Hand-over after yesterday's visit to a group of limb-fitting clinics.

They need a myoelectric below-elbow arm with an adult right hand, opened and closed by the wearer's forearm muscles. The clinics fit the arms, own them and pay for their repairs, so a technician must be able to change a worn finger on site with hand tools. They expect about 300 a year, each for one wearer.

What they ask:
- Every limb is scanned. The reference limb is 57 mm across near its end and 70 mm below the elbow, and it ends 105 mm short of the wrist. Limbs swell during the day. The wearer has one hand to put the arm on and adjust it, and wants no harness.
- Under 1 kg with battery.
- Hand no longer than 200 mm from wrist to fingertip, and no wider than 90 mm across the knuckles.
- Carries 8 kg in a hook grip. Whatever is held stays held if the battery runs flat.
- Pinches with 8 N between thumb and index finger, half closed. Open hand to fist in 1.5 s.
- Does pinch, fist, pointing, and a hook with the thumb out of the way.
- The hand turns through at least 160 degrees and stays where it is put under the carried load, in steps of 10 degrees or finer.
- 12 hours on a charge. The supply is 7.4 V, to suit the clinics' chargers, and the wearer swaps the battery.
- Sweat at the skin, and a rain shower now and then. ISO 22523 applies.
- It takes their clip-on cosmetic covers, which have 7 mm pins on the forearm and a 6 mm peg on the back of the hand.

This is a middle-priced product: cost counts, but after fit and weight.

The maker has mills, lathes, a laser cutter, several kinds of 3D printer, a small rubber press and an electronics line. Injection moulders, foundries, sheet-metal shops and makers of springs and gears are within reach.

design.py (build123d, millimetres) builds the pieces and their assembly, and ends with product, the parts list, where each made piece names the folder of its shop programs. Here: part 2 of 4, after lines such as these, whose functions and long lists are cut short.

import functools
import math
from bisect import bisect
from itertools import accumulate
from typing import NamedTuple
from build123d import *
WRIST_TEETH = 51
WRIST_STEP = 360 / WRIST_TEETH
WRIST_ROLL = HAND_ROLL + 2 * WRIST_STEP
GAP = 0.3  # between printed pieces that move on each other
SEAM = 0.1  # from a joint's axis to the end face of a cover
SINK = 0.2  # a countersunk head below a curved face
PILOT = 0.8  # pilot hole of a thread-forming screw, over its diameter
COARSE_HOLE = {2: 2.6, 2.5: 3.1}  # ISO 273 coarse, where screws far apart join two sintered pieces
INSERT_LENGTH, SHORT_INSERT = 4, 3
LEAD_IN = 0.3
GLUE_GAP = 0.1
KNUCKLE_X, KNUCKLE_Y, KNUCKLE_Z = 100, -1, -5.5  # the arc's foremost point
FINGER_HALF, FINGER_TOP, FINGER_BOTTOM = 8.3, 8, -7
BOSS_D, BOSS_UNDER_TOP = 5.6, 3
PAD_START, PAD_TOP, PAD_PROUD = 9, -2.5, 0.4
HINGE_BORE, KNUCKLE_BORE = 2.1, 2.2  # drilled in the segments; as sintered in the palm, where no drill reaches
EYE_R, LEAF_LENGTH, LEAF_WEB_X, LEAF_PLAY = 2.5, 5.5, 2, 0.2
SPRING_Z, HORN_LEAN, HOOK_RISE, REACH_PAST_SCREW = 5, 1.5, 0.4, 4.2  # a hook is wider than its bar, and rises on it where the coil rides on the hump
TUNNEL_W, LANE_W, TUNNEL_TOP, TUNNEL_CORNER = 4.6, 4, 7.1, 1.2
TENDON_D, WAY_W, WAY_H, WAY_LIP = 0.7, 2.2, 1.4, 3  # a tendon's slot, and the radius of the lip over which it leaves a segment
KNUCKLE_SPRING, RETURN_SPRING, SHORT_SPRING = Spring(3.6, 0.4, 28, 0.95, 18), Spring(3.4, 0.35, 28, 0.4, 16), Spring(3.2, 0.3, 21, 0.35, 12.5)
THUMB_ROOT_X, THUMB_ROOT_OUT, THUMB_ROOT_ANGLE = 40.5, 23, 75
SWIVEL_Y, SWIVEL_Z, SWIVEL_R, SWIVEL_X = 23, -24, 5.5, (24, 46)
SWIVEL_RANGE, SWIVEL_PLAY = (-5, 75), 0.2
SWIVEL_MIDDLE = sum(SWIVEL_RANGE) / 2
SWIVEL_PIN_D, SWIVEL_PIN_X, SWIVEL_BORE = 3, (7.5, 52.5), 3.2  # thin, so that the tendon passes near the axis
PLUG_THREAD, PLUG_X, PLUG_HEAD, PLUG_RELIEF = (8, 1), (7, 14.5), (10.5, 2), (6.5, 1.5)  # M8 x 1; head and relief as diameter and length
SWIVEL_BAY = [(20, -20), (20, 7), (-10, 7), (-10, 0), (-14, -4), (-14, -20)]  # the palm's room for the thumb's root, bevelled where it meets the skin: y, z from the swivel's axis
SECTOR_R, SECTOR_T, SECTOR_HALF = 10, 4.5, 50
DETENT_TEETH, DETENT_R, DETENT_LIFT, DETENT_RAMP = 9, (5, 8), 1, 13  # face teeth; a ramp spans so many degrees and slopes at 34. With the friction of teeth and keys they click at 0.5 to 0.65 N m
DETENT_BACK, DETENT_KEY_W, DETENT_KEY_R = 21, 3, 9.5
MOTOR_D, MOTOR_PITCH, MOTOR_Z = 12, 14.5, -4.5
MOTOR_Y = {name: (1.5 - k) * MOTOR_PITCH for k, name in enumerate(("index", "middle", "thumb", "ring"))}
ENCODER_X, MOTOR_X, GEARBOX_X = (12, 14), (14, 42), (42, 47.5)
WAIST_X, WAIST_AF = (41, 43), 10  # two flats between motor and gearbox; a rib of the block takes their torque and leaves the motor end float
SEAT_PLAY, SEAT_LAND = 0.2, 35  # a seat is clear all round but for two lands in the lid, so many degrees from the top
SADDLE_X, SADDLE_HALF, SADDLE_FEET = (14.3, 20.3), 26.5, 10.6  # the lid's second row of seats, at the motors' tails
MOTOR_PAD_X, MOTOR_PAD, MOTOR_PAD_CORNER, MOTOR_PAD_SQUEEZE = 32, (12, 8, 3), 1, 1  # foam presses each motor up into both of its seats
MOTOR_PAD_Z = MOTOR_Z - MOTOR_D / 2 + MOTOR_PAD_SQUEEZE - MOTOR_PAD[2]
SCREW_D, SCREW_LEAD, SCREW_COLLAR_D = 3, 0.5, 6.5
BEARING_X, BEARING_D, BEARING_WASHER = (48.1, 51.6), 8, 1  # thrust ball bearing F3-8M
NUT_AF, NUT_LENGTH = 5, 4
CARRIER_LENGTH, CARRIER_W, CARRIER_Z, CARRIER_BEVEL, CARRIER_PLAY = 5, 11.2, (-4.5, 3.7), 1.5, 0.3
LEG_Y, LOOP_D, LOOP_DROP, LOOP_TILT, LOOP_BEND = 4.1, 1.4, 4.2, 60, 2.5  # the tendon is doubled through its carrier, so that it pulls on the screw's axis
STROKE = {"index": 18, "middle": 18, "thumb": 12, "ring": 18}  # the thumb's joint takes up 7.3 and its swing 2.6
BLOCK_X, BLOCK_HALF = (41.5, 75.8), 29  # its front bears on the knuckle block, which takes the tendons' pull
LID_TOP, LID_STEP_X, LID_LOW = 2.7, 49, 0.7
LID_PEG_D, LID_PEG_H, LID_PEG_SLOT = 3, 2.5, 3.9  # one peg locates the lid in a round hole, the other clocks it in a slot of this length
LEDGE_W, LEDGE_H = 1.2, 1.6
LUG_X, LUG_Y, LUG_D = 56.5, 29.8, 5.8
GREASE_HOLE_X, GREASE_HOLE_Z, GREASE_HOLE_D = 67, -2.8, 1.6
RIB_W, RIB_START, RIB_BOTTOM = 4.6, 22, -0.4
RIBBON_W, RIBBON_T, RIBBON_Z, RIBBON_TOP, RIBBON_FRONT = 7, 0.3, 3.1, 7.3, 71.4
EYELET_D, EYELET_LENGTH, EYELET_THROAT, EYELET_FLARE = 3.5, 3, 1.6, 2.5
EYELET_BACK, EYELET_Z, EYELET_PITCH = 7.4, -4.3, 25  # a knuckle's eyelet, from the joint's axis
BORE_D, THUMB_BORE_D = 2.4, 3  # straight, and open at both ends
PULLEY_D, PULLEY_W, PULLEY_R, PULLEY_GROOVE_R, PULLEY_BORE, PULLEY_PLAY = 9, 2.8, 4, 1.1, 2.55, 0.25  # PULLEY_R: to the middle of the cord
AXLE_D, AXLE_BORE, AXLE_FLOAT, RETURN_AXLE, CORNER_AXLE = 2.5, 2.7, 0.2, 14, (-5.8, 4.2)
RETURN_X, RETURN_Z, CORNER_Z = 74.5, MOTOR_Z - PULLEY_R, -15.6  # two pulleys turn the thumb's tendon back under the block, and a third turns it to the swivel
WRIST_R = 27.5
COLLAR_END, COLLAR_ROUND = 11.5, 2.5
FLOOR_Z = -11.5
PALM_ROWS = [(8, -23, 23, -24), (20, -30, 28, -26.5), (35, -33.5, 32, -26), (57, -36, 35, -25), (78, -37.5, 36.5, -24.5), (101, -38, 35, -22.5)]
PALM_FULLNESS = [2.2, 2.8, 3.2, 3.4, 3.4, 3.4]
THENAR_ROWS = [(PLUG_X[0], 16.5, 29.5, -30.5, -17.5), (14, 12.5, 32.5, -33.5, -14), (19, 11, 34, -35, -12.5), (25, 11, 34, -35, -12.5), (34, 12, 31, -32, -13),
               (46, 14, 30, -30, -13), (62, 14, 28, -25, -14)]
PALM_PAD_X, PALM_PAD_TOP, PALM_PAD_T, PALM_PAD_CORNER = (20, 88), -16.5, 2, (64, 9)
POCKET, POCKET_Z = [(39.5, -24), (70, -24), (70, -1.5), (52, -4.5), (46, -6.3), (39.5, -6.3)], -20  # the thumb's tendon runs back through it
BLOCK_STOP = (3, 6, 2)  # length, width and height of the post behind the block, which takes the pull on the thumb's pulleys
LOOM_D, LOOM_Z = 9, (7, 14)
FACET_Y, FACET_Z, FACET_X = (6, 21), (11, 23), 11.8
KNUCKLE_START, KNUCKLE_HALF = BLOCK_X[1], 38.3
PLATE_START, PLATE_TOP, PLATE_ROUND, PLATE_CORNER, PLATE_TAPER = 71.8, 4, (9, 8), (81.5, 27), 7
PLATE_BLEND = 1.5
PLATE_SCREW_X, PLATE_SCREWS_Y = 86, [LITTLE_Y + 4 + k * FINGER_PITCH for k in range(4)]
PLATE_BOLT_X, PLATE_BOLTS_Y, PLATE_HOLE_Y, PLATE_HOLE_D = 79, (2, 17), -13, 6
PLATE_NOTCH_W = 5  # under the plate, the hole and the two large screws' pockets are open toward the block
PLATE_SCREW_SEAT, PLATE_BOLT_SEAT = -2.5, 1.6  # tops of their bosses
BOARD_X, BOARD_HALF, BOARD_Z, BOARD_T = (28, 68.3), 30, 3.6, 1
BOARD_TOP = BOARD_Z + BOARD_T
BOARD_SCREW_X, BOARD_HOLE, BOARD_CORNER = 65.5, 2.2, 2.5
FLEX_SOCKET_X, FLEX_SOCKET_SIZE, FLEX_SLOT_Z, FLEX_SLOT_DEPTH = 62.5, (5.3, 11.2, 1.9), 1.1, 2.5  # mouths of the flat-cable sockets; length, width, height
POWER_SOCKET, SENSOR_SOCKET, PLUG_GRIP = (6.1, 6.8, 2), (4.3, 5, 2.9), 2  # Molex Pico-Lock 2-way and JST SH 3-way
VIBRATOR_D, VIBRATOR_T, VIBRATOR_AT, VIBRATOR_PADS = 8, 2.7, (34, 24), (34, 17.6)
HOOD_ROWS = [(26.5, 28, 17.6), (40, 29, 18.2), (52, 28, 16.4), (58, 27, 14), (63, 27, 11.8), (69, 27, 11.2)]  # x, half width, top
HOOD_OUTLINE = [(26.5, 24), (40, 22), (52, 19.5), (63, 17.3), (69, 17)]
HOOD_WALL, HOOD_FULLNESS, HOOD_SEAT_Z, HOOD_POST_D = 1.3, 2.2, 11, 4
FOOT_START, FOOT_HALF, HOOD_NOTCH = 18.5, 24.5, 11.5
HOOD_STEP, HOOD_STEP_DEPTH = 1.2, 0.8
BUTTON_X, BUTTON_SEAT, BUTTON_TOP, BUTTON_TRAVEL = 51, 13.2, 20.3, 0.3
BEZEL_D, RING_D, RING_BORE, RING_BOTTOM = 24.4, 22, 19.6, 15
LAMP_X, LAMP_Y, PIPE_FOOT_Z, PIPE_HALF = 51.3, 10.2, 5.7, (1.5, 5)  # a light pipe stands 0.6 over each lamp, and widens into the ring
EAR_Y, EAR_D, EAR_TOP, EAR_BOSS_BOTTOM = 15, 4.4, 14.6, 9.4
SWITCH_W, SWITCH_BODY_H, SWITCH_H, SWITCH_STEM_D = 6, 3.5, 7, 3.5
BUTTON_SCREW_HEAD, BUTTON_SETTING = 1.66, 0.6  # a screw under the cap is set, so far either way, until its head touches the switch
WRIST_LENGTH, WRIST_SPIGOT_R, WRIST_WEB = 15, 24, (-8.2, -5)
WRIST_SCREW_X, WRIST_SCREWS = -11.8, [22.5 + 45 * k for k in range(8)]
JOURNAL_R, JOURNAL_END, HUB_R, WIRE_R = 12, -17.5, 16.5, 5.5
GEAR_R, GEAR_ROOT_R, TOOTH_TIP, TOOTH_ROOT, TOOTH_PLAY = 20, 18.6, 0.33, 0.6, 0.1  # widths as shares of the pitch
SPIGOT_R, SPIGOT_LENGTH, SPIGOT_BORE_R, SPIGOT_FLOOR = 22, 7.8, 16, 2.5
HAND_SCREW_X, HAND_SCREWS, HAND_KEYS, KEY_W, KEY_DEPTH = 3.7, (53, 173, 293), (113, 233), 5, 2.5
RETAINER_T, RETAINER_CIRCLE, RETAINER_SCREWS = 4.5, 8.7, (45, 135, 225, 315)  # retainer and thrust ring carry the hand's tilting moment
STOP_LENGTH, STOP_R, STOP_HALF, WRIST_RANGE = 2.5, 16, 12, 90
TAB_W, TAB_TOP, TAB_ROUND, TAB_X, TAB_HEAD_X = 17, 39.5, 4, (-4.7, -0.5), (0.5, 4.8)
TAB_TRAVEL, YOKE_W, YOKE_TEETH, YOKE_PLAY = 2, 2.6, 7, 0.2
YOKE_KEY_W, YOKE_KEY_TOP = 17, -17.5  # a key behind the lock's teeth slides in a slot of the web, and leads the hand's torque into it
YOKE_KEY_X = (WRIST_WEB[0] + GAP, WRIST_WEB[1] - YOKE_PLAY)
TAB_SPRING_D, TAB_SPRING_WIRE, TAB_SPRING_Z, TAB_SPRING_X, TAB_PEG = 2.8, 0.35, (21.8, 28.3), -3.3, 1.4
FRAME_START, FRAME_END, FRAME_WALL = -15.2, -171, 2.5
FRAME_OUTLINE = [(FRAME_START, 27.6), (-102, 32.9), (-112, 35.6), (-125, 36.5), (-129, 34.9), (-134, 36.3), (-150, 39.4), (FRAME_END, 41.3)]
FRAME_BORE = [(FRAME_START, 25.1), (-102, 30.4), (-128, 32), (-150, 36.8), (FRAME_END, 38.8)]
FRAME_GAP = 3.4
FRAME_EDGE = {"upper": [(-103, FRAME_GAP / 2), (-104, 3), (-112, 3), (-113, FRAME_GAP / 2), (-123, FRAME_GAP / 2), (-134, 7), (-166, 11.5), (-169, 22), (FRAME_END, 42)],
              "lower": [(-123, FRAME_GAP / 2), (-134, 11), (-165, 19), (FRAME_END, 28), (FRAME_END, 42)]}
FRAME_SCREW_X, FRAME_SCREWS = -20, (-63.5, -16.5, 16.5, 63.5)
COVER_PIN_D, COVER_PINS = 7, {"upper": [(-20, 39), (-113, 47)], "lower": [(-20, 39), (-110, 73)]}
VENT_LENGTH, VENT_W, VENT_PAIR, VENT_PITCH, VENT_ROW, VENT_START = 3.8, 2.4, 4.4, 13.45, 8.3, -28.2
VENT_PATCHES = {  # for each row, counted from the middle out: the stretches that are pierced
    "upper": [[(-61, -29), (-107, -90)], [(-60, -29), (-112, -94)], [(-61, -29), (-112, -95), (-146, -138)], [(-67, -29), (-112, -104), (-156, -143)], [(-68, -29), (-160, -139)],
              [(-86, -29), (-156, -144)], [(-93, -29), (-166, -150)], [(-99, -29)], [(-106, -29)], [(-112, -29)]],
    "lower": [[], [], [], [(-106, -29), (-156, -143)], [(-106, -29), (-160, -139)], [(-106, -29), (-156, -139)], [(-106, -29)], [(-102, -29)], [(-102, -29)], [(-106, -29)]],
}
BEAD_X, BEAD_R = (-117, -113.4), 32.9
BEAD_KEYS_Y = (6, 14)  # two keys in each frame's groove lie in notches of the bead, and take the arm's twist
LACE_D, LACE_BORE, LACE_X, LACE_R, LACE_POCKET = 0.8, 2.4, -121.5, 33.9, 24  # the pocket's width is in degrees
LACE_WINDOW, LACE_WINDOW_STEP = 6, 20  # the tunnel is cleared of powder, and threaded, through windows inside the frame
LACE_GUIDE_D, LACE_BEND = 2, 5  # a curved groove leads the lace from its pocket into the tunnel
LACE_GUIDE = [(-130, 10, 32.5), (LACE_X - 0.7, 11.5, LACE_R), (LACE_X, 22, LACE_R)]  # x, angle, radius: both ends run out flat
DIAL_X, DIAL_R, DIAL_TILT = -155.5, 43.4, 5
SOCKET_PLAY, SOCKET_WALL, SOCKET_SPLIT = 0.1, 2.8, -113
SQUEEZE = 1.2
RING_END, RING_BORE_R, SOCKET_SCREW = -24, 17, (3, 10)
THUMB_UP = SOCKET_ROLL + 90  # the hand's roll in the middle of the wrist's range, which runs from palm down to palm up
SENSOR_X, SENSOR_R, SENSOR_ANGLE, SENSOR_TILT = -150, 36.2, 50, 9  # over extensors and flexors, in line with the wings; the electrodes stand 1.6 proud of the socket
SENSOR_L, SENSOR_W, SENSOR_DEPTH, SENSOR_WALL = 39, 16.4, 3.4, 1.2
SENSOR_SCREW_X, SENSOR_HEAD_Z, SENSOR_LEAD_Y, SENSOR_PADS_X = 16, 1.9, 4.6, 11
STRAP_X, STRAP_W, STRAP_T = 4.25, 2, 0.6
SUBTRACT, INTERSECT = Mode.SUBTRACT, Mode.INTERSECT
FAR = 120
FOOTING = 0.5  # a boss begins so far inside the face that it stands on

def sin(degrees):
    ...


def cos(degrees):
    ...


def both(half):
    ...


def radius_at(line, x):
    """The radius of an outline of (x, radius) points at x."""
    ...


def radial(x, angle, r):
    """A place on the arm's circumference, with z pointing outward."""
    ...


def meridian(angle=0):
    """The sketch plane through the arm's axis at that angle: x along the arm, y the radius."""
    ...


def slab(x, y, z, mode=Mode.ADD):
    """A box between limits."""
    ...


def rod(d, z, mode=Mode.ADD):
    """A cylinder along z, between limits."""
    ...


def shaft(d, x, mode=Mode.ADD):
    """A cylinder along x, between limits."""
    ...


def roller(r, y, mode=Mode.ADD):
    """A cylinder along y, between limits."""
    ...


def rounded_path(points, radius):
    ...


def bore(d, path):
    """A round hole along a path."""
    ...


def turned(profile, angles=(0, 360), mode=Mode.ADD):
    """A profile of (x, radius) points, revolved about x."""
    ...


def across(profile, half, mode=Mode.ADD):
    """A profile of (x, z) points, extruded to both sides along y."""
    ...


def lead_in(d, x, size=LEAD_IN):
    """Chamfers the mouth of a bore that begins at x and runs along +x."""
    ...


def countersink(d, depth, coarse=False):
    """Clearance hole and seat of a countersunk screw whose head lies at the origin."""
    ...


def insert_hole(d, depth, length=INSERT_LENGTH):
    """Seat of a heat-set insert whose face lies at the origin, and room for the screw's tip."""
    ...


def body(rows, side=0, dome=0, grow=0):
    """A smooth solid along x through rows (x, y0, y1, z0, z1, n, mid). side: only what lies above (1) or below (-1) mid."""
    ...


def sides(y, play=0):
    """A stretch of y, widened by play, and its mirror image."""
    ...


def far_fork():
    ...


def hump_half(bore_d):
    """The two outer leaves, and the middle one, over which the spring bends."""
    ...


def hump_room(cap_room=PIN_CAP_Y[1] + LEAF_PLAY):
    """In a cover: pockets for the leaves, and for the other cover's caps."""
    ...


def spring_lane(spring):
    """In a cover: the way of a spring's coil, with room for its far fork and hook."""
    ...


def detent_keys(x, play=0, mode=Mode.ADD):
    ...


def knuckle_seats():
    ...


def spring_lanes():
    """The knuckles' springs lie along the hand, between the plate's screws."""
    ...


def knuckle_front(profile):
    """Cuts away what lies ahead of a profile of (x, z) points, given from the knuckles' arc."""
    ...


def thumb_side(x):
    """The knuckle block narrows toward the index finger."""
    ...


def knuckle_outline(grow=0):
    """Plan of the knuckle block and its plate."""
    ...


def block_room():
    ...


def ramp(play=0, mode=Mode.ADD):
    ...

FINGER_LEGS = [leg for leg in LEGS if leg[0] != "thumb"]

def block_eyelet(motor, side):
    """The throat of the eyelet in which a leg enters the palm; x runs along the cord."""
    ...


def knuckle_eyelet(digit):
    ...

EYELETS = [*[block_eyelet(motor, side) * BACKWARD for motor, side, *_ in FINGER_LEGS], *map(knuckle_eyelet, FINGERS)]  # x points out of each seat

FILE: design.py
def make_tendon_eyelet():
    with BuildPart() as part:
        with BuildSketch():
            with Locations((0, EYELET_THROAT / 2 + EYELET_FLARE)):
                Circle(EYELET_FLARE)
            Rectangle(EYELET_LENGTH, EYELET_D, mode=INTERSECT)
        revolve(axis=Axis.X)
    return part.part


def make_tendon_pulley():
    with BuildPart() as part:
        with BuildSketch(Plane.XZ):
            with Locations((PULLEY_BORE / 2, 0)):
                Rectangle((PULLEY_D - PULLEY_BORE) / 2, PULLEY_W, align=(Align.MIN, Align.CENTER))
            with Locations((PULLEY_R - TENDON_D / 2 + PULLEY_GROOVE_R, 0)):
                Circle(PULLEY_GROOVE_R, mode=SUBTRACT)
        revolve(axis=Axis.Z)
    return part.part


@functools.cache
def palm_skin(grow=0):
    return body([(x, y0, y1, z0, 0, (2, n), FLOOR_Z) for (x, y0, y1, z0), n in zip(PALM_ROWS, PALM_FULLNESS)], side=-1, grow=grow)


def palm_pad_room():
    """Where the pad lies: the heel on the little finger's side, and the whole width under the knuckles."""
    (x0, x1), (corner_x, corner_y) = PALM_PAD_X, PALM_PAD_CORNER
    with BuildSketch(Plane.XY.offset(PALM_PAD_TOP)) as plan:
        Polygon((x0, -50), (x1, -50), (x1, 50), (corner_x, 50), (corner_x, corner_y), (x0, corner_y), align=None)
        fillet(plan.vertices().filter_by(lambda v: abs(v.Y - corner_y) < 1), 8)
    return Solid.extrude(plan.sketch.face(), (0, 0, -20))


SWIVEL = Pos(0, SWIVEL_Y, SWIVEL_Z)
RETURN = Pos(RETURN_X, MOTOR_Y["thumb"], RETURN_Z)
RETURN_PULLEYS = [RETURN * Pos(0, y, 0) * Rot(-90, 0, 0) for y in both(LEG_Y)]
CORNER = Vector(THUMB_ROOT_X, MOTOR_Y["thumb"], CORNER_Z)  # where the two straight runs of the thumb's tendon would meet
OVER_PIN = Vector(THUMB_ROOT_X, SWIVEL_Y, SWIVEL_Z + (SWIVEL_PIN_D + TENDON_D) / 2)
TO_RETURN, TO_SWIVEL = ((end - CORNER).normalized() for end in (RETURN.position - Vector(0, 0, PULLEY_R), OVER_PIN))
CORNER_AXIS = TO_RETURN.cross(TO_SWIVEL)
CORNER_PULLEY = Plane(origin=CORNER + (TO_RETURN + TO_SWIVEL) * (PULLEY_R / CORNER_AXIS.length), x_dir=TO_SWIVEL, z_dir=CORNER_AXIS).location
PLATE_SCREWS = [Pos(PLATE_SCREW_X, y, 0) for y in PLATE_SCREWS_Y]
PLATE_BOLTS = [Pos(PLATE_BOLT_X, y, 0) for y in PLATE_BOLTS_Y]
PLATE_BOSSES = ((PLATE_SCREWS, 2, PLATE_SCREW_SEAT), (PLATE_BOLTS, 2.5, PLATE_BOLT_SEAT))
LUGS = [Pos(LUG_X, y, 0) for y in both(LUG_Y)]
SADDLE_SCREWS = [Pos(sum(SADDLE_X) / 2, y, 0) for y in both(MOTOR_PITCH)]
MOTOR_PADS = [Pos(MOTOR_PAD_X, y, MOTOR_PAD_Z) for y in MOTOR_Y.values()]


def pulley_slots(x, z):
    """Room for the two return pulleys, from their axle."""
    with Locations(RETURN):
        for y in sides((LEG_Y - PULLEY_W / 2, LEG_Y + PULLEY_W / 2), PULLEY_PLAY):
            slab(x, y, z, SUBTRACT)


def make_palm():
    bore_end = SPIGOT_LENGTH + 2 * GAP
    swing = (180 + SWIVEL_RANGE[0] - SECTOR_HALF, 180 + SWIVEL_RANGE[1] + SECTOR_HALF)
    with BuildPart() as part:
        add(palm_skin())
        add(palm_pad_room() - palm_skin(-PALM_PAD_T), mode=SUBTRACT)
        add(body([(*row, (2.4, 2.4), (row[3] + row[4]) / 2) for row in THENAR_ROWS]))

        # collar, keyed on the wrist's spigot
        with BuildSketch(meridian()) as collar:
            Polygon((0, 0), (0, WRIST_R), (COLLAR_END, WRIST_R), (COLLAR_END, 0), align=None)
            fillet(collar.vertices().sort_by_distance((COLLAR_END, WRIST_R, 0))[0], COLLAR_ROUND)
        revolve(axis=Axis.X)
        with BuildSketch(Plane.YZ.offset(bore_end)):
            with Locations((sum(FACET_Y) / 2, sum(FACET_Z) / 2)):
                Rectangle(FACET_Y[1] - FACET_Y[0], FACET_Z[1] - FACET_Z[0])
            Circle(WRIST_R - 0.5, mode=INTERSECT)
        extrude(amount=FACET_X - bore_end)
        turned([(0, 0), (0, SPIGOT_R + 0.8), (0.6, SPIGOT_R + 0.2), (bore_end, SPIGOT_R + 0.2), (bore_end, 0)], mode=SUBTRACT)
        with Locations(*[radial(0, angle, SPIGOT_R) for angle in HAND_KEYS]):
            slab((1, bore_end), both(KEY_W / 2 - 0.15), (GAP - KEY_DEPTH, 1))
        with Locations(*[radial(HAND_SCREW_X, angle, WRIST_R - SINK) for angle in HAND_SCREWS]):
            countersink(2.5, WRIST_R - SPIGOT_R + 1)
        with BuildSketch(Plane.YZ):
            with Locations((0, sum(LOOM_Z) / 2)):
                SlotCenterToCenter(LOOM_Z[1] - LOOM_Z[0], LOOM_D, rotation=90)
        extrude(amount=FACET_X, mode=SUBTRACT)

        # knuckle block, through which the tendons fan out, each leg in a bore of its own
        add(Solid.extrude(Pos(0, 0, FLOOR_Z) * knuckle_outline(), (0, 0, KNUCKLE_Z - FLOOR_Z)))
        block_room()
        ramp()
        depth = PAD_PROUD - FINGER_BOTTOM + GAP
        knuckle_front([(-GAP, 1), (-GAP, 0), (-GAP - depth, -depth), (-GAP - depth, -30)])
        for places, d, top in PLATE_BOSSES:
            with Locations(*[place * Pos(0, 0, top) for place in places]):
                rod(BOSS_D + d - 2, (KNUCKLE_Z - top, 0))
                insert_hole(d, SHORT_INSERT + (1.3 if d == 2 else 0.4), SHORT_INSERT)
        with Locations(*knuckle_seats()):
            slab((0, EYELET_BACK - 1), both(WAY_W / 2), (EYELET_Z - 1, EYELET_Z + 0.9), SUBTRACT)
            hump_half(KNUCKLE_BORE)
        with Locations(*spring_lanes()):
            slab((LEAF_LENGTH, KNUCKLE_SPRING.reach), both(LANE_W / 2), (SPRING_Z - LANE_W / 2, FINGER_TOP), SUBTRACT)
            with Locations((KNUCKLE_SPRING.reach, 0, 0)):
                far_fork()
        with Locations(*EYELETS):
            shaft(EYELET_D + GLUE_GAP, (-EYELET_LENGTH / 2, EYELET_LENGTH + 1), SUBTRACT)
        for motor, side, digit, offset in FINGER_LEGS:
            bore(BORE_D, Edge.make_line(block_eyelet(motor, side).position, knuckle_eyelet(digit).position))

        # floor under the actuator block, with the way of the thumb's tendon; its corner pulley slides in from the pocket
        with Locations(*[place * Pos(0, 0, FLOOR_Z) for place in LUGS]):
            insert_hole(2, INSERT_LENGTH + 0.6)
        with Locations(*[place * Pos(0, 0, FLOOR_Z) for place in SADDLE_SCREWS]):
            insert_hole(2, INSERT_LENGTH + 2.5)
        with Locations(*MOTOR_PADS):
            slab(both(MOTOR_PAD[0] / 2 + GAP), both(MOTOR_PAD[1] / 2 + GAP), (0, MOTOR_PAD[2]), SUBTRACT)
        with Locations((BLOCK_X[0] - SEAT_PLAY, 0, FLOOR_Z)):
            slab((-BLOCK_STOP[0], 0), both(BLOCK_STOP[1] / 2), (-2 * FOOTING, BLOCK_STOP[2]))
        with BuildSketch(Plane.XY.offset(POCKET_Z)):
            Polygon(*POCKET, align=None)
        extrude(amount=FLOOR_Z - POCKET_Z, mode=SUBTRACT)
        pulley_slots(both(PULLEY_D / 2 + GAP), (-PULLEY_D / 2 - GAP, PULLEY_D))
        bore(THUMB_BORE_D, Edge.make_line(CORNER, OVER_PIN))
        with Locations(CORNER_PULLEY):
            rod(PULLEY_D + 2 * GAP, both(PULLEY_W / 2 + PULLEY_PLAY), SUBTRACT)
            slab((-PULLEY_D, 0), both(PULLEY_D / 2 + GAP), both(PULLEY_W / 2 + PULLEY_PLAY), SUBTRACT)
            rod(AXLE_BORE, (CORNER_AXLE[0], PULLEY_D), SUBTRACT)

        # fork of the thumb's swivel; the faces of the narrow part stop its sector, and behind them lie the detent's ring, its spring and the plug
        with Locations(SWIVEL):
            x0, x1 = SWIVEL_X[0] - SWIVEL_PLAY, SWIVEL_X[1] + SWIVEL_PLAY
            x, ring_x = SWIVEL_X[0] + SECTOR_T + GAP, DETENT_BACK - DETENT_LIFT - 2 * GAP
            shaft(2 * (SWIVEL_R + GAP), (x0, x1), SUBTRACT)
            turned([(x0, 0), (x0, 20), (x, 20), (x, 0)], swing, SUBTRACT)
            with Locations(Rot(SWIVEL_MIDDLE, 0, 0)):
                slab((x0, x1), both(SWIVEL_R + GAP), (-20, 0), SUBTRACT)
            with BuildSketch(Plane.YZ.offset(x), mode=Mode.PRIVATE) as bay:
                Polygon(*SWIVEL_BAY, align=None)
            add(Solid.extrude(bay.sketch.face(), (x1 - x, 0, 0)), mode=SUBTRACT)
            turned([(x1, 8), (x1, 20), (x1 + 16, 20), (x1 + 16, 14)], (140, 222 + SWIVEL_RANGE[1]), SUBTRACT)
            shaft(2 * (DETENT_R[1] + SWIVEL_PLAY), (ring_x, x), SUBTRACT)
            detent_keys((ring_x, x), SWIVEL_PLAY, SUBTRACT)
            shaft(PLUG_THREAD[0] - PLUG_THREAD[1], (PLUG_X[0], x0), SUBTRACT)  # sintered at the thread's core size, and tapped
            lead_in(PLUG_THREAD[0] - PLUG_THREAD[1], PLUG_X[0], PLUG_THREAD[1] / 2)
            shaft(SWIVEL_BORE, (x1, SWIVEL_PIN_X[1] + 1), SUBTRACT)
            lead_in(SWIVEL_BORE, x1)
    return part.part


def make_palm_pad():
    with BuildPart() as part:
        add(palm_skin(PAD_PROUD) & palm_pad_room())
        add(palm_skin(-PALM_PAD_T), mode=SUBTRACT)
    return part.part


def make_knuckle_plate():
    with BuildPart() as part:
        for x in (PLATE_START, KNUCKLE_X + 1):
            with BuildSketch(Plane.YZ.offset(x)) as arch:
                sides = (-KNUCKLE_HALF, thumb_side(x))
                Polygon((sides[0], KNUCKLE_Z), (sides[1], KNUCKLE_Z), (sides[1], PLATE_TOP), (sides[0], PLATE_TOP), align=None)
                for y, r in zip(sides, PLATE_ROUND):
                    fillet(arch.vertices().sort_by_distance((y, PLATE_TOP, 0))[0], r)
        loft(ruled=True)
        add(Solid.extrude(Pos(0, 0, KNUCKLE_Z) * knuckle_outline(0.2), (0, 0, 20)), mode=INTERSECT)
        knuckle_front([(-SEAM, PLATE_TOP - KNUCKLE_Z + 1), (-SEAM, -1)])
        fillet(part.faces().sort_by(Axis.X)[-1].edges().sort_by(Axis.Z)[1:], PLATE_BLEND)
        block_room()
        ramp(GAP, SUBTRACT)
        with Locations(*knuckle_seats()):
            hump_room(FINGER_HALF)
        with Locations(*spring_lanes()):
            spring_lane(KNUCKLE_SPRING)
        for places, d, top in PLATE_BOSSES:
            with Locations(*places):
                rod(BOSS_D + d - 2 + 2 * GAP, (KNUCKLE_Z, top), SUBTRACT)
                with Locations((0, 0, PLATE_TOP - SINK)):
                    countersink(d, PLATE_TOP - KNUCKLE_Z, coarse=True)
        with Locations((PLATE_BOLT_X, PLATE_HOLE_Y)):  # takes a peg of the hand's cosmetic cover
            rod(PLATE_HOLE_D, (KNUCKLE_Z, PLATE_TOP), SUBTRACT)
        with Locations(*[(0, y) for y in (PLATE_HOLE_Y, *PLATE_BOLTS_Y)]):
            slab((KNUCKLE_START, PLATE_BOLT_X), both(PLATE_NOTCH_W / 2), (KNUCKLE_Z, LID_LOW + GAP), SUBTRACT)
    return part.part


# ---------------------------------------------------------------- actuator block
# An actuator's pieces lie about the x axis, at their places along the hand.

ACTUATORS = {name: Pos(0, y, MOTOR_Z) for name, y in MOTOR_Y.items()}


def make_gear_motor():
    with BuildPart() as part:
        shaft(MOTOR_D - 1, ENCODER_X)
        slab(ENCODER_X, both(RIBBON_W / 2 + 0.5), (0, BOARD_Z - MOTOR_Z))  # the encoder's board and flat-cable terminal
        turned([(MOTOR_X[0], 0), (MOTOR_X[0], MOTOR_D / 2), (MOTOR_X[1] - 0.4, MOTOR_D / 2), (MOTOR_X[1], MOTOR_D / 2 - 0.4),
                (GEARBOX_X[0] + 0.4, MOTOR_D / 2), (GEARBOX_X[1], MOTOR_D / 2), (GEARBOX_X[1], 0)])
        for y in sides((WAIST_AF / 2, MOTOR_D)):
            slab(WAIST_X, y, both(MOTOR_D), SUBTRACT)
        shaft(SCREW_D + 0.05, (GEARBOX_X[1] - 2, GEARBOX_X[1]), SUBTRACT)
    return part.part


def make_lead_screw():
    """The gearbox's output shaft, threaded M3."""
    with BuildPart() as part:
        shaft(SCREW_D, (GEARBOX_X[1] - 1.95, KNUCKLE_START - GAP))
        chamfer(part.edges().group_by(Axis.X)[-1], 0.3)
        shaft(SCREW_COLLAR_D, (GEARBOX_X[1] + 0.05, BEARING_X[0]))  # leads the tendon's pull into the thrust bearing
    return part.part


def hexagon(across_flats, x, mode=Mode.ADD):
    with BuildSketch(Plane.YZ.offset(x[0])) as outline:
        RegularPolygon(across_flats / 2, 6, major_radius=False, rotation=90)
    add(Solid.extrude(outline.sketch.face(), (x[1] - x[0], 0, 0)), mode=mode)


NUT_X = (CARRIER_LENGTH / 2 - NUT_LENGTH, CARRIER_LENGTH / 2)  # from the middle of its carrier


def make_lead_nut():
    with BuildPart() as part:
        hexagon(NUT_AF, NUT_X)
        shaft(SCREW_D + 0.05, NUT_X, SUBTRACT)
    return part.part


def make_shaft_washer():
    """The thrust bearing's turning washer, with its cage and balls."""
    length = BEARING_X[1] - BEARING_X[0] - BEARING_WASHER
    with BuildPart() as part:
        rod(BEARING_D - 0.2, (0, BEARING_WASHER))
        rod(BEARING_D - 0.6, (BEARING_WASHER, length))
        rod(SCREW_D, (0, length), SUBTRACT)
    return part.part


def make_housing_washer():
    with BuildPart() as part:
        rod(BEARING_D, (0, BEARING_WASHER))
        rod(SCREW_D + 0.2, (0, BEARING_WASHER), SUBTRACT)
    return part.part


def carrier_section(x, play=0, mode=Mode.ADD):
    half, low, high = CARRIER_W / 2 + play, CARRIER_Z[0] - play, CARRIER_Z[1] + play
    with BuildSketch(Plane.YZ.offset(x[0])) as outline:
        Polygon((-half, low), (half, low), (half, high - CARRIER_BEVEL), (half - CARRIER_BEVEL, high), (CARRIER_BEVEL - half, high), (-half, high - CARRIER_BEVEL), align=None)
    add(Solid.extrude(outline.sketch.face(), (x[1] - x[0], 0, 0)), mode=mode)


def loop_corners(side):
    """One side of the tendon's way through its carrier: from under the nut, up and out at the front."""
    knee = CARRIER_LENGTH / 2 - 1.1
    return [(knee - LOOP_DROP / math.tan(math.radians(LOOP_TILT)), side * LEG_Y, -LOOP_DROP), (knee, side * LEG_Y, 0), (knee + LOOP_BEND, side * LEG_Y, 0)]


def make_tendon_carrier():
    """The nut pushes it along its channel. The tendon slides through it, and so shares the fourth actuator's pull between ring and little finger."""
    with BuildPart() as part:
        carrier_section(both(CARRIER_LENGTH / 2))
        hexagon(NUT_AF + GLUE_GAP, NUT_X, SUBTRACT)
        shaft(SCREW_D + 0.4, both(CARRIER_LENGTH), SUBTRACT)
        bore(LOOP_D, rounded_path([*loop_corners(-1)[::-1], *loop_corners(1)], LOOP_BEND))
    return part.part


def channel(name):
    """The rear end of a channel stops its carrier. In front the palm stops it, or for the thumb the wall that carries the pulleys."""
    end = RETURN_X - PULLEY_D / 2 - GAP if name == "thumb" else KNUCKLE_START
    return end - CARRIER_LENGTH - STROKE[name], end


def motor_seat(x, width=FAR):
    with BuildSketch(Plane.YZ.offset(x[0])) as seat:
        Circle(MOTOR_D / 2 + SEAT_PLAY)
        with PolarLocations(MOTOR_D / 2, 2, 90 - SEAT_LAND, 4 * SEAT_LAND):
            Rectangle(1, MOTOR_D, align=(Align.MIN, Align.CENTER), mode=SUBTRACT)
        Rectangle(width, FAR, mode=INTERSECT)
    add(Solid.extrude(seat.sketch.face(), (x[1] - x[0], 0, 0)), mode=SUBTRACT)


def actuator_seats():
    """The room of the four actuators, which housing and lid share. Only the thrust bearing's wall takes the tendon's pull: the gearbox's face stands 0.6 clear."""
    rib = (BLOCK_X[0], WAIST_X[1] - GAP)
    for name, place in ACTUATORS.items():
        with Locations(place):
            motor_seat((0, rib[0]))
            motor_seat(rib, WAIST_AF + 2 * SEAT_PLAY)
            motor_seat((rib[1], BEARING_X[0]))
            shaft(BEARING_D + 2 * GAP, BEARING_X, SUBTRACT)
            shaft(SCREW_D + 2 * GAP, (BEARING_X[1], BLOCK_X[1]), SUBTRACT)
            carrier_section(channel(name), CARRIER_PLAY, SUBTRACT)
    pulley_slots(both(PULLEY_D / 2 + GAP), both(PULLEY_D / 2 + GAP))


def make_motor_pad():
    with BuildPart() as part:
        with BuildSketch():
            RectangleRounded(*MOTOR_PAD[:2], MOTOR_PAD_CORNER)
        extrude(amount=MOTOR_PAD[2])
    return part.part


LID_PEGS = [(sum(BEARING_X) / 2 + 0.5, y) for y in both(MOTOR_PITCH)]


def make_block_housing():
    with BuildPart() as part:
        slab(BLOCK_X, both(BLOCK_HALF), (FLOOR_Z, MOTOR_Z))
        slab((LUG_X, BLOCK_X[1]), both(BLOCK_HALF + LEDGE_W), (FLOOR_Z, FLOOR_Z + LEDGE_H))
        with Locations(*LUGS):
            rod(LUG_D, (FLOOR_Z, MOTOR_Z))
            rod(COARSE_HOLE[2], (FLOOR_Z, MOTOR_Z), SUBTRACT)
        actuator_seats()
        with Locations(RETURN * Pos((AXLE_BORE - AXLE_D) / 2, 0, 0)):  # the tendon draws the axle into this slot, and the palm closes it
            roller(AXLE_BORE / 2, both(RETURN_AXLE / 2 + AXLE_FLOAT), SUBTRACT)
            slab((0, AXLE_BORE), both(RETURN_AXLE / 2 + AXLE_FLOAT), both(AXLE_BORE / 2), SUBTRACT)
        with BuildSketch(Plane.XY.offset(MOTOR_Z)):
            with Locations(LID_PEGS[0]):
                Circle((LID_PEG_D + GAP) / 2)
            with Locations(LID_PEGS[1]):
                SlotOverall(LID_PEG_SLOT, LID_PEG_D + GAP, rotation=90)
        extrude(amount=-LID_PEG_H - 0.5, mode=SUBTRACT)
    return part.part


BOARD_SCREWS = [Pos(BOARD_SCREW_X, y, 0) for y in both(MOTOR_PITCH)]
FOOT_SCREWS = [Pos(RIB_START, y, 0) for y in both(MOTOR_PITCH)]

def make_block_lid():
    with BuildPart() as part:
        across([(BLOCK_X[0], MOTOR_Z), (BLOCK_X[1], MOTOR_Z), (BLOCK_X[1], LID_LOW), (LID_STEP_X + 2, LID_LOW), (LID_STEP_X, LID_TOP), (BLOCK_X[0], LID_TOP)], BLOCK_HALF)
        with Locations(*LUGS):
            rod(LUG_D, (MOTOR_Z, LID_LOW))
        with Locations(*[(0, y) for y in both(MOTOR_PITCH)]):  # two ribs carry the board and its cover
            slab((RIB_START, BOARD_X[1]), both(RIB_W / 2), (RIB_BOTTOM, BOARD_Z))
        slab(SADDLE_X, both(SADDLE_HALF), (RIB_BOTTOM - 1, LID_TOP))
        with Locations(*SADDLE_SCREWS):  # the saddle's feet stand on the palm, between the motors
            slab(both(SADDLE_FEET / 2), both((MOTOR_PITCH - MOTOR_D) / 2 - GAP), (FLOOR_Z, LID_TOP))
            slab((0, SADDLE_FEET / 2), both(RIB_W / 2), (RIB_BOTTOM, LID_TOP))
        with Locations(*FOOT_SCREWS):
            rod(RIB_W, (RIB_BOTTOM, BOARD_TOP))
            rod(2 * PILOT, (RIB_BOTTOM - GAP, BOARD_TOP), SUBTRACT)
        actuator_seats()
        with Locations(*LID_PEGS):
            rod(LID_PEG_D, (MOTOR_Z - LID_PEG_H, MOTOR_Z))
        chamfer(part.edges().group_by(Axis.Z)[0], 0.4)
        with Locations(*BOARD_SCREWS):
            rod(2 * PILOT, (RIB_BOTTOM - 1.3, BOARD_Z), SUBTRACT)
        with Locations((GREASE_HOLE_X, 0, GREASE_HOLE_Z)):
            for y in sides((MOTOR_Y["index"], BLOCK_HALF)):
                roller(GREASE_HOLE_D / 2, y, SUBTRACT)
        with Locations(*[lug * Pos(0, 0, LID_LOW) for lug in LUGS]):
            countersink(2, LID_LOW - MOTOR_Z, coarse=True)
        with Locations(*[place * Pos(0, 0, LID_TOP) for place in SADDLE_SCREWS]):
            countersink(2, LID_TOP - FLOOR_Z, coarse=True)
    return part.part


def make_flat_cable():
    """From the encoder, under the board, round its front edge and back into its socket."""
    socket_z = BOARD_TOP + FLEX_SLOT_Z
    with BuildPart() as part:
        with BuildSketch(Plane.XZ):
            with BuildLine():
                FilletPolyline((ENCODER_X[1], RIBBON_Z), (RIBBON_FRONT, RIBBON_Z), (RIBBON_FRONT, RIBBON_TOP), (BOARD_X[1] - 1.3, RIBBON_TOP),
                               (FLEX_SOCKET_X + 2, socket_z), (FLEX_SOCKET_X - FLEX_SLOT_DEPTH, socket_z), radius=2)
            trace(line_width=RIBBON_T)
        extrude(amount=RIBBON_W / 2, both=True)
    return part.part


# ---------------------------------------------------------------- board, its cover and the grip button

def make_main_board():
    with BuildPart() as part:
        with BuildSketch():
            with Locations((sum(BOARD_X) / 2, 0)):
                RectangleRounded(BOARD_X[1] - BOARD_X[0], 2 * BOARD_HALF, BOARD_CORNER)
            with Locations(*BOARD_SCREWS):
                Circle(BOARD_HOLE / 2, mode=SUBTRACT)
        extrude(amount=BOARD_T)
    return part.part


BUTTON = Pos(BUTTON_X, 0, 0)
EARS = [BUTTON * Pos(0, y, 0) for y in both(EAR_Y)]


def hood_skin(grow=0):
    return body([(x, -half, half, 0, top, (HOOD_FULLNESS, 2), BOARD_TOP + grow) for x, half, top in HOOD_ROWS], side=1, grow=grow)


def bezel_outline(play=0):
    with BuildSketch() as plan:
        Circle(BEZEL_D / 2 + play)
        SlotCenterToCenter(2 * EAR_Y, EAR_D + 2 * play, rotation=90)
    return plan.sketch.face()


def make_board_cover():
    start, end = HOOD_ROWS[0][0], HOOD_ROWS[-1][0]
    with BuildPart() as part:
        add(hood_skin())
        with BuildPart(mode=SUBTRACT):
            add(hood_skin(-HOOD_WALL))
            slab((0, start + HOOD_WALL), both(FAR), both(FAR), SUBTRACT)
            slab((end - HOOD_STEP - HOOD_WALL, FAR), both(FAR), (RIBBON_TOP + 0.6, FAR), SUBTRACT)  # leaves a skirt over the flat cables
            with Locations(BUTTON):
                rod(BEZEL_D + 2 * HOOD_WALL, (BUTTON_SEAT - HOOD_WALL, FAR), SUBTRACT)
        with BuildPart(mode=SUBTRACT):  # step along the front edge
            slab((end - HOOD_STEP, end), both(HOOD_ROWS[-1][1]), (RIBBON_TOP + 0.6 + HOOD_WALL, FAR))
            add(hood_skin(-HOOD_STEP_DEPTH), mode=SUBTRACT)
        with BuildSketch():
            with BuildLine():
                edge = Spline(*HOOD_OUTLINE)
                Polyline(edge @ 1, (end + 1, HOOD_OUTLINE[-1][1]), (end + 1, 0))
                Polyline(edge @ 0, (start - 1, HOOD_OUTLINE[0][1]), (start - 1, 0))
                mirror(about=Plane.XZ)
            make_face()
        extrude(amount=FAR, mode=INTERSECT)
        slab((FOOT_START, start + 0.5), both(FOOT_HALF), (BOARD_TOP, BOARD_TOP + HOOD_WALL))
        slab((FOOT_START, start + 2), both(HOOD_NOTCH), (BOARD_TOP, HOOD_SEAT_Z), SUBTRACT)  # way for the loom
        with Locations(*FOOT_SCREWS):
            rod(2.2, (0, FAR), SUBTRACT)
        with Locations(*BOARD_SCREWS):
            rod(HOOD_POST_D, (BOARD_TOP, HOOD_SEAT_Z))
            rod(2.2, (0, FAR), SUBTRACT)
        with Locations(*EARS):
            rod(EAR_D, (EAR_BOSS_BOTTOM, BUTTON_SEAT))
        with Locations(BUTTON):
            rod(BEZEL_D, (HOOD_SEAT_Z, BUTTON_SEAT))
            add(Solid.extrude(Pos(0, 0, BUTTON_SEAT) * bezel_outline(0.15), (0, 0, 10)), mode=SUBTRACT)
            rod(RING_BORE, (0, FAR), SUBTRACT)
        with BuildSketch():  # slots for the light pipes
            with Locations(BUTTON):
                Circle(RING_D / 2 + GAP)
                Rectangle(2 * PIPE_HALF[1], FAR, mode=INTERSECT)
        extrude(amount=BUTTON_SEAT, mode=SUBTRACT)
        with Locations(*EARS):
            rod(1.7 * PILOT, (0, FAR), SUBTRACT)
    return part.part


def make_button_bezel():
    with BuildPart() as part:
        add(Solid.extrude(Pos(0, 0, BUTTON_SEAT) * bezel_outline(), (0, 0, EAR_TOP - BUTTON_SEAT)))
        rod(BEZEL_D, (BUTTON_SEAT, BUTTON_TOP))
        chamfer(part.edges().group_by(Axis.Z)[-1], 0.4)
        rod(RING_D + 0.1, (0, FAR), SUBTRACT)
        with Locations(*[(0, y) for y in both(EAR_Y)]):
            rod(1.9, (0, FAR), SUBTRACT)
    return part.part


def make_light_ring():
    """Two legs reach down through the cover's seat, and pipe the lamps' light up into the ring."""
    foot, root = PIPE_HALF
    with BuildPart() as part:
        rod(RING_D, (PIPE_FOOT_Z, BUTTON_TOP))
        rod(RING_BORE, (PIPE_FOOT_Z, BUTTON_TOP), SUBTRACT)
        with PolarLocations(0, 2):
            across([(foot, PIPE_FOOT_Z), (RING_D, PIPE_FOOT_Z), (RING_D, RING_BOTTOM), (root, RING_BOTTOM)], RING_D, SUBTRACT)
    return part.part


def make_button_cap():
    """Four lugs lie between the light ring and the cover's seat, and end its travel; the ring is glued in over a shim, which sets that travel."""
    lug_z = (BUTTON_SEAT + BUTTON_TRAVEL, RING_BOTTOM)
    with BuildPart() as part:
        rod(RING_BORE - 2 * 0.2, (lug_z[0], BUTTON_TOP + 0.2))
        fillet(part.edges().group_by(Axis.Z)[-1], 0.6)
        with PolarLocations(0, 4, 45):
            slab((RING_BORE / 2 - 1, RING_D / 2 - 0.4), both(1.5), lug_z)
        rod(RING_BORE - 3, (0, BUTTON_TOP - 1.6), SUBTRACT)
        rod(SWITCH_STEM_D + 1, (BOARD_TOP + SWITCH_H + BUTTON_SCREW_HEAD + BUTTON_SETTING, BUTTON_TOP - 1))
        rod(2 * PILOT, (0, BUTTON_TOP - 1), SUBTRACT)
    return part.part


def make_switch_body():
    with BuildPart() as part:
        slab(both(SWITCH_W / 2), both(SWITCH_W / 2), (0, SWITCH_BODY_H))
        with Locations((0, -2.25), (0, 2.25)):
            slab(both(4.5), both(0.35), (0, 0.3))
        rod(SWITCH_STEM_D + 0.2, (SWITCH_BODY_H - 0.8 - BUTTON_TRAVEL, SWITCH_BODY_H), SUBTRACT)
    return part.part


def make_switch_stem():
    with BuildPart() as part:
        rod(SWITCH_STEM_D, (SWITCH_BODY_H - 0.8, SWITCH_H))
    return part.part


def make_flex_socket():
    """The origin lies on the board, under the mouth, which faces +x."""
    length, width, high = FLEX_SOCKET_SIZE
    with BuildPart() as part:
        slab((-length, 0), both(width / 2), (0, high))
        slab((-1.6, 0), both(width / 2 - 0.8), (high, high + 0.4))  # its latch
        slab((-FLEX_SLOT_DEPTH, 0), both(RIBBON_W / 2), (FLEX_SLOT_Z - 0.4 * RIBBON_T, FLEX_SLOT_Z + 0.4 * RIBBON_T), SUBTRACT)  # the shut latch pinches the cable
    return part.part


def plug_nose(size, mode):
    length, width, high = size
    slab((0, length - 1), both(width / 2 - 0.6), (0.5, high - 0.9), mode)
    slab((0, length - 1), (0.4, 1.2), (high - 0.9, high - 0.4), mode)  # key


def make_loom_socket(size):
    """The origin lies on the board, under the mouth, which faces -x."""
    with BuildPart() as part:
        slab((0, size[0]), both(size[1] / 2), (0, size[2]))
        plug_nose(size, SUBTRACT)
    return part.part


def make_loom_plug(size):
    with BuildPart() as part:
        slab((-PLUG_GRIP, 0), both(size[1] / 2 - 0.3), (0.3, size[2]))
        plug_nose(size, Mode.ADD)
    return part.part


def make_vibration_motor():
    with BuildPart() as part:
        rod(VIBRATOR_D, (0, VIBRATOR_T))
        fillet(part.edges().group_by(Axis.Z)[-1], 0.4)
    return part.part


# ---------------------------------------------------------------- wrist

def tooth_gap(angle, inset=0):
    """Corners (y, z) of the gap between two of the rotor's teeth, drawn in by inset."""
    tip, root = [(1 - share) * WRIST_STEP / 2 - math.degrees(inset / GEAR_R) for share in (TOOTH_TIP, TOOTH_ROOT)]
    return [(-r * sin(angle + a), r * cos(angle + a)) for a, r in ((-tip, GEAR_R), (-root, GEAR_ROOT_R + inset), (root, GEAR_ROOT_R + inset), (tip, GEAR_R))]


def yoke_outline(play=0, travel=0):
    """The lock's ring and its tab, seen along the arm."""
    with BuildSketch() as plan:
        with Locations((0, (TAB_TRAVEL - travel) / 2)):
            SlotCenterToCenter(TAB_TRAVEL + travel, 2 * (GEAR_R + GAP + YOKE_W + play), rotation=90)
        with Locations((0, TAB_TOP / 2)):
            RectangleRounded(TAB_W + 2 * play, TAB_TOP, TAB_ROUND)
    return plan.sketch


def yoke_key_outline(play=0):
    """The stretch of the lock's ring that carries its key, seen along the arm."""
    with BuildSketch() as plan:
        with Locations((0, YOKE_KEY_TOP + 2 * play)):
            Rectangle(YOKE_KEY_W + 2 * play, WRIST_R, align=(Align.CENTER, Align.MAX))
    return plan.sketch


def stop_arc(angles, inner, play=0, mode=Mode.ADD):
    """The lug on the wrist body's web, or its track in the rotor."""
    x0, x1 = WRIST_WEB[1], WRIST_WEB[1] + STOP_LENGTH + play
    turned([(x0, inner), (x0, STOP_R + play), (x1, STOP_R + play), (x1, inner)], angles, mode)


def make_wrist_body():
    seat_x, pocket = -WRIST_LENGTH, yoke_outline(YOKE_PLAY, TAB_TRAVEL - YOKE_PLAY)
    with BuildPart() as part:
        turned([(seat_x, WRIST_SPIGOT_R + 0.6), (seat_x, WRIST_R), (-GAP, WRIST_R), (-GAP, JOURNAL_R + 0.15), (JOURNAL_END + 0.2, JOURNAL_R + 0.15), (JOURNAL_END + 0.2, HUB_R),
                (WRIST_WEB[0], HUB_R), (WRIST_WEB[0], WRIST_SPIGOT_R), (seat_x + 0.6, WRIST_SPIGOT_R)])
        with BuildSketch(Plane.YZ.offset(WRIST_WEB[1])):
            add(pocket)
        extrude(amount=-WRIST_WEB[1], mode=SUBTRACT)
        with BuildSketch(Plane.YZ.offset(WRIST_WEB[0])):  # slot for the lock's key
            add(pocket)
            add(yoke_key_outline(YOKE_PLAY), mode=INTERSECT)
        extrude(amount=WRIST_WEB[1] - WRIST_WEB[0], mode=SUBTRACT)
        slab((WRIST_WEB[1], TAB_SPRING_X + TAB_SPRING_D / 2), both(TAB_SPRING_D / 2), (TAB_SPRING_Z[0] - TAB_PEG, TAB_SPRING_Z[0]))  # the spring's seat
        stop_arc(both(STOP_HALF), JOURNAL_R + 0.15)
        with Locations(*[radial(WRIST_SCREW_X, angle, WRIST_R - SINK) for angle in WRIST_SCREWS]):
            countersink(3, WRIST_R - WRIST_SPIGOT_R + 1)
    return part.part


def make_wrist_lock():
    """The tab and its ring: pressing the tab moves the teeth on the far side out of the rotor's."""
    with BuildPart() as part:
        with BuildSketch(Plane.YZ.offset(TAB_X[0])) as ring:
            add(yoke_outline())
            with Locations((0, TAB_TRAVEL / 2)):
                SlotCenterToCenter(TAB_TRAVEL, 2 * (GEAR_R + GAP), rotation=90, mode=SUBTRACT)
            for k in range(YOKE_TEETH):
                angle = 180 + (k - YOKE_TEETH // 2) * WRIST_STEP
                corners = tooth_gap(angle, TOOTH_PLAY)
                corners = [(min(max(y, corners[0][0]), corners[-1][0]), z) for y, z in corners]  # no flank leans over the way out
                Polygon(*corners, *[(y * 1.05, z * 1.05) for y, z in (corners[-1], corners[0])], align=None)
        extrude(amount=TAB_HEAD_X[1] - TAB_X[0])
        with Locations((0, 0, TAB_TRAVEL)):  # the head leans over the hand's collar
            shaft(2 * (WRIST_R + GAP), (TAB_X[1], FAR), SUBTRACT)
        across([(TAB_X[0], WRIST_R + 2.5), (TAB_HEAD_X[0] - 1.5, WRIST_R + 5.5), (TAB_HEAD_X[0] + 1, TAB_TOP + 1), (TAB_X[0], TAB_TOP + 1)], TAB_W, SUBTRACT)
        slab((TAB_X[0], TAB_SPRING_X + TAB_SPRING_D / 2 + 0.2), both(TAB_SPRING_D / 2 + 0.2), (0, TAB_SPRING_Z[1]), SUBTRACT)
        chamfer(part.faces().sort_by(Axis.X)[-1].outer_wire().edges().filter_by(lambda e: e.center().Z > WRIST_R + 3), 0.5)
        for outline, (x0, x1) in ((ring.sketch_local, (YOKE_KEY_X[1], TAB_X[0])), (yoke_outline(), YOKE_KEY_X)):  # ring and teeth run on into the key, behind the rotor
            with BuildSketch(Plane.YZ.offset(x0)):
                add(outline)
                add(yoke_key_outline(), mode=INTERSECT)
            extrude(amount=x1 - x0)
        chamfer(part.edges().group_by(Axis.X)[0], LEAD_IN)
    return part.part


def make_wrist_rotor():
    with BuildPart() as part:
        turned([(JOURNAL_END, WIRE_R), (JOURNAL_END, JOURNAL_R - 0.5), (JOURNAL_END + 0.5, JOURNAL_R), (0, JOURNAL_R), (0, SPIGOT_R), (SPIGOT_LENGTH - 0.6, SPIGOT_R),
                (SPIGOT_LENGTH, SPIGOT_R - 0.6), (SPIGOT_LENGTH, SPIGOT_BORE_R), (SPIGOT_FLOOR, SPIGOT_BORE_R), (SPIGOT_FLOOR, WIRE_R + 2), (SPIGOT_FLOOR - 2, WIRE_R)])
        with BuildSketch(Plane.YZ.offset(WRIST_WEB[1] + 0.1)):
            Polygon(*[corner for k in range(WRIST_TEETH) for corner in tooth_gap(180 + k * WRIST_STEP)], align=None)
            Circle(JOURNAL_R - 1, mode=SUBTRACT)
        extrude(amount=-WRIST_WEB[1] - 0.1)
        stop_arc([WRIST_ROLL - THUMB_UP + end for end in both(WRIST_RANGE + STOP_HALF)], JOURNAL_R, GAP, SUBTRACT)
        with Locations(*[radial(0, angle, SPIGOT_R) for angle in HAND_KEYS]):
            slab((0.9, SPIGOT_LENGTH), both(KEY_W / 2), (-KEY_DEPTH, 1), SUBTRACT)
        with Locations(*[radial(HAND_SCREW_X, angle, SPIGOT_R - 0.1) for angle in HAND_SCREWS]):
            rod(3.5, (0, 1), SUBTRACT)
            insert_hole(2.5, SPIGOT_R - SPIGOT_BORE_R + 1)
        with Locations(*[radial(0, angle, RETAINER_CIRCLE) for angle in RETAINER_SCREWS]):
            shaft(3 * PILOT, (JOURNAL_END, JOURNAL_END + 10.5), SUBTRACT)
    return part.part


RETAINER_HEADS = [radial(JOURNAL_END - RETAINER_T, angle, RETAINER_CIRCLE) * Rot(0, -90, 0) for angle in RETAINER_SCREWS]


def make_wrist_retainer():
    with BuildPart() as part:
        turned([(JOURNAL_END - RETAINER_T, WIRE_R + 0.1), (JOURNAL_END - RETAINER_T, HUB_R), (JOURNAL_END, HUB_R), (JOURNAL_END, WIRE_R + 0.1)])
        with Locations(*RETAINER_HEADS):
            rod(3.3, (-RETAINER_T, 0), SUBTRACT)
    return part.part


# ---------------------------------------------------------------- frames and dial

def frame_r(x):
    return radius_at(FRAME_OUTLINE, x)


def socket_r(x):
    return radius_at(FRAME_BORE, x) - SOCKET_PLAY


def far_r(x):
    """The far socket falls away from the frames toward the lace."""
    return socket_r(x) - SQUEEZE * max(0, (RING_END - x) / (RING_END - SOCKET_SPLIT))


FRAME_TAPER = math.degrees(math.atan2(FRAME_OUTLINE[1][1] - FRAME_OUTLINE[0][1], FRAME_OUTLINE[0][0] - FRAME_OUTLINE[1][0]))
DIAL = radial(DIAL_X, 0, DIAL_R) * Rot(0, DIAL_TILT, 0)
SENSOR = radial(SENSOR_X, SENSOR_ANGLE, SENSOR_R) * Rot(0, SENSOR_TILT, 0)
SENSOR_SCREWS = [Pos(x, 0, 0) for x in both(SENSOR_SCREW_X)]
LOWER = Rot(180, 0, 0)


def on_frame(x, angle):
    """A screw's head, flush with the frames' long taper."""
    return radial(x, angle, frame_r(x) - SINK) * Rot(0, FRAME_TAPER, 0)


def vent_places(half):
    """Pairs of slots in staggered rows."""
    rows = VENT_PATCHES[half]
    for row in range(-len(rows), len(rows)):
        first = VENT_START - (row % 2 == 0) * VENT_PITCH / 2
        for x in (first - k * VENT_PITCH + side * VENT_PAIR / 2 for k in range(12) for side in (-1, 1)):
            if any(x0 <= x <= x1 for x0, x1 in rows[max(row, -row - 1)]):
                yield radial(x, (row + 0.5) * VENT_ROW, frame_r(x))


def frame_shell():
    with BuildPart() as shell:
        with BuildSketch(meridian(-90)) as wall:
            with BuildLine():
                FilletPolyline(*FRAME_OUTLINE, radius=7)
                Polyline(FRAME_OUTLINE[-1], *FRAME_BORE[::-1], FRAME_OUTLINE[0])
            make_face()
        revolve(axis=Axis.X, revolution_arc=180)
    return shell.part


def bead_keys(inner, play=0, mode=Mode.ADD):
    with BuildPart(mode=Mode.PRIVATE) as keys:
        turned([(BEAD_X[0] - 0.5, inner), (BEAD_X[0] - 0.5, BEAD_R + 0.5), (BEAD_X[1] + 0.3, BEAD_R + 0.5), (BEAD_X[1] + 0.3, inner)], both(45))
        slab(both(2 * FAR), both(BEAD_KEYS_Y[1] + play), (0, FAR), INTERSECT)
        slab(both(2 * FAR), both(BEAD_KEYS_Y[0] - play), (0, FAR), SUBTRACT)
    add(keys.part, mode=mode)


def sensor_room(length, width, z, corner):
    with BuildSketch(Plane.XY.offset(z[0])) as plan:
        RectangleRounded(length, width, corner)
    add(Solid.extrude(plan.sketch.face(), (0, 0, z[1] - z[0])), mode=SUBTRACT)


def frame_features(half):
    """What both frames have: edge, keyed groove for the socket's bead, lace tunnel, sensor seat, screw seats and vents."""
    edge = FRAME_EDGE[half]
    across([(0, -1), (0, FRAME_GAP / 2), *edge, (-2 * FAR, edge[-1][1]), (-2 * FAR, -1)], FAR, SUBTRACT)
    shaft(2 * (BEAD_R + 0.2), (BEAD_X[0] - 0.2, BEAD_X[1] + 0.2), SUBTRACT)
    bead_keys(socket_r(BEAD_X[0]) + 0.2)
    add(Solid.make_torus(LACE_R, LACE_BORE / 2, Plane(origin=(LACE_X, 0, 0), x_dir=(0, 0, -1), z_dir=(1, 0, 0))), mode=SUBTRACT)
    with Locations(*[radial(LACE_X, k * LACE_WINDOW_STEP, LACE_R) for k in range(-4, 5)]):
        slab(both(LACE_BORE / 2 - 0.1), both(LACE_WINDOW / 2), (-2 * LACE_BORE, 0), SUBTRACT)
    with Locations(SENSOR):
        sensor_room(SENSOR_L + 2 * GAP, SENSOR_W + 2 * GAP, (SENSOR_FLOOR_Z, 0), SENSOR_CORNER + GAP)
        sensor_room(SENSOR_L + 2 * (SENSOR_WALL + GAP), SENSOR_W + 2 * (SENSOR_WALL + GAP), (SENSOR_FLOOR_Z, GAP - SENSOR_WALL), SENSOR_CORNER + SENSOR_WALL + GAP)
    with Locations(*[SENSOR * Pos(x, 0, 0) * Rot(0, 90, 0) * Pos(-SENSOR_FLOOR_Z / 2, 0, 0) for x in both(STRAP_X)]):
        sensor_room(2 * (STRAP_T + 0.1) - SENSOR_FLOOR_Z, SENSOR_W + 2 * (SENSOR_WALL + STRAP_T + 0.1), both(STRAP_W / 2 + GAP), SENSOR_WALL + STRAP_T)
    with Locations(*[SENSOR * place for place in SENSOR_SCREWS]):
        rod(BOSS_D, (0, 1))
        with Locations((0, 0, SENSOR_HEAD_Z)):
            countersink(2, SENSOR_HEAD_Z + 1)
    with Locations(*[on_frame(FRAME_SCREW_X, angle) for angle in FRAME_SCREWS]):
        countersink(3, 2 * FRAME_WALL)
    with Locations(*[radial(x, side * angle, frame_r(x)) for x, angle in COVER_PINS[half] for side in (-1, 1)]):
        rod(COVER_PIN_D, (-7, 2), SUBTRACT)  # take the pins of the cosmetic covers
    with BuildSketch(Plane.XY.offset(-FRAME_WALL - 3)) as slot:
        SlotOverall(VENT_LENGTH, VENT_W, rotation=90)
    with Locations(*vent_places(half)):
        add(Solid.extrude(slot.sketch.face(), (0, 0, FRAME_WALL + 4)), mode=SUBTRACT)


def lace_guide(side):
    """The lace's turn from its pocket into the tunnel."""
    return rounded_path([radial(x, side * angle, r).position for x, angle, r in LACE_GUIDE], LACE_BEND)
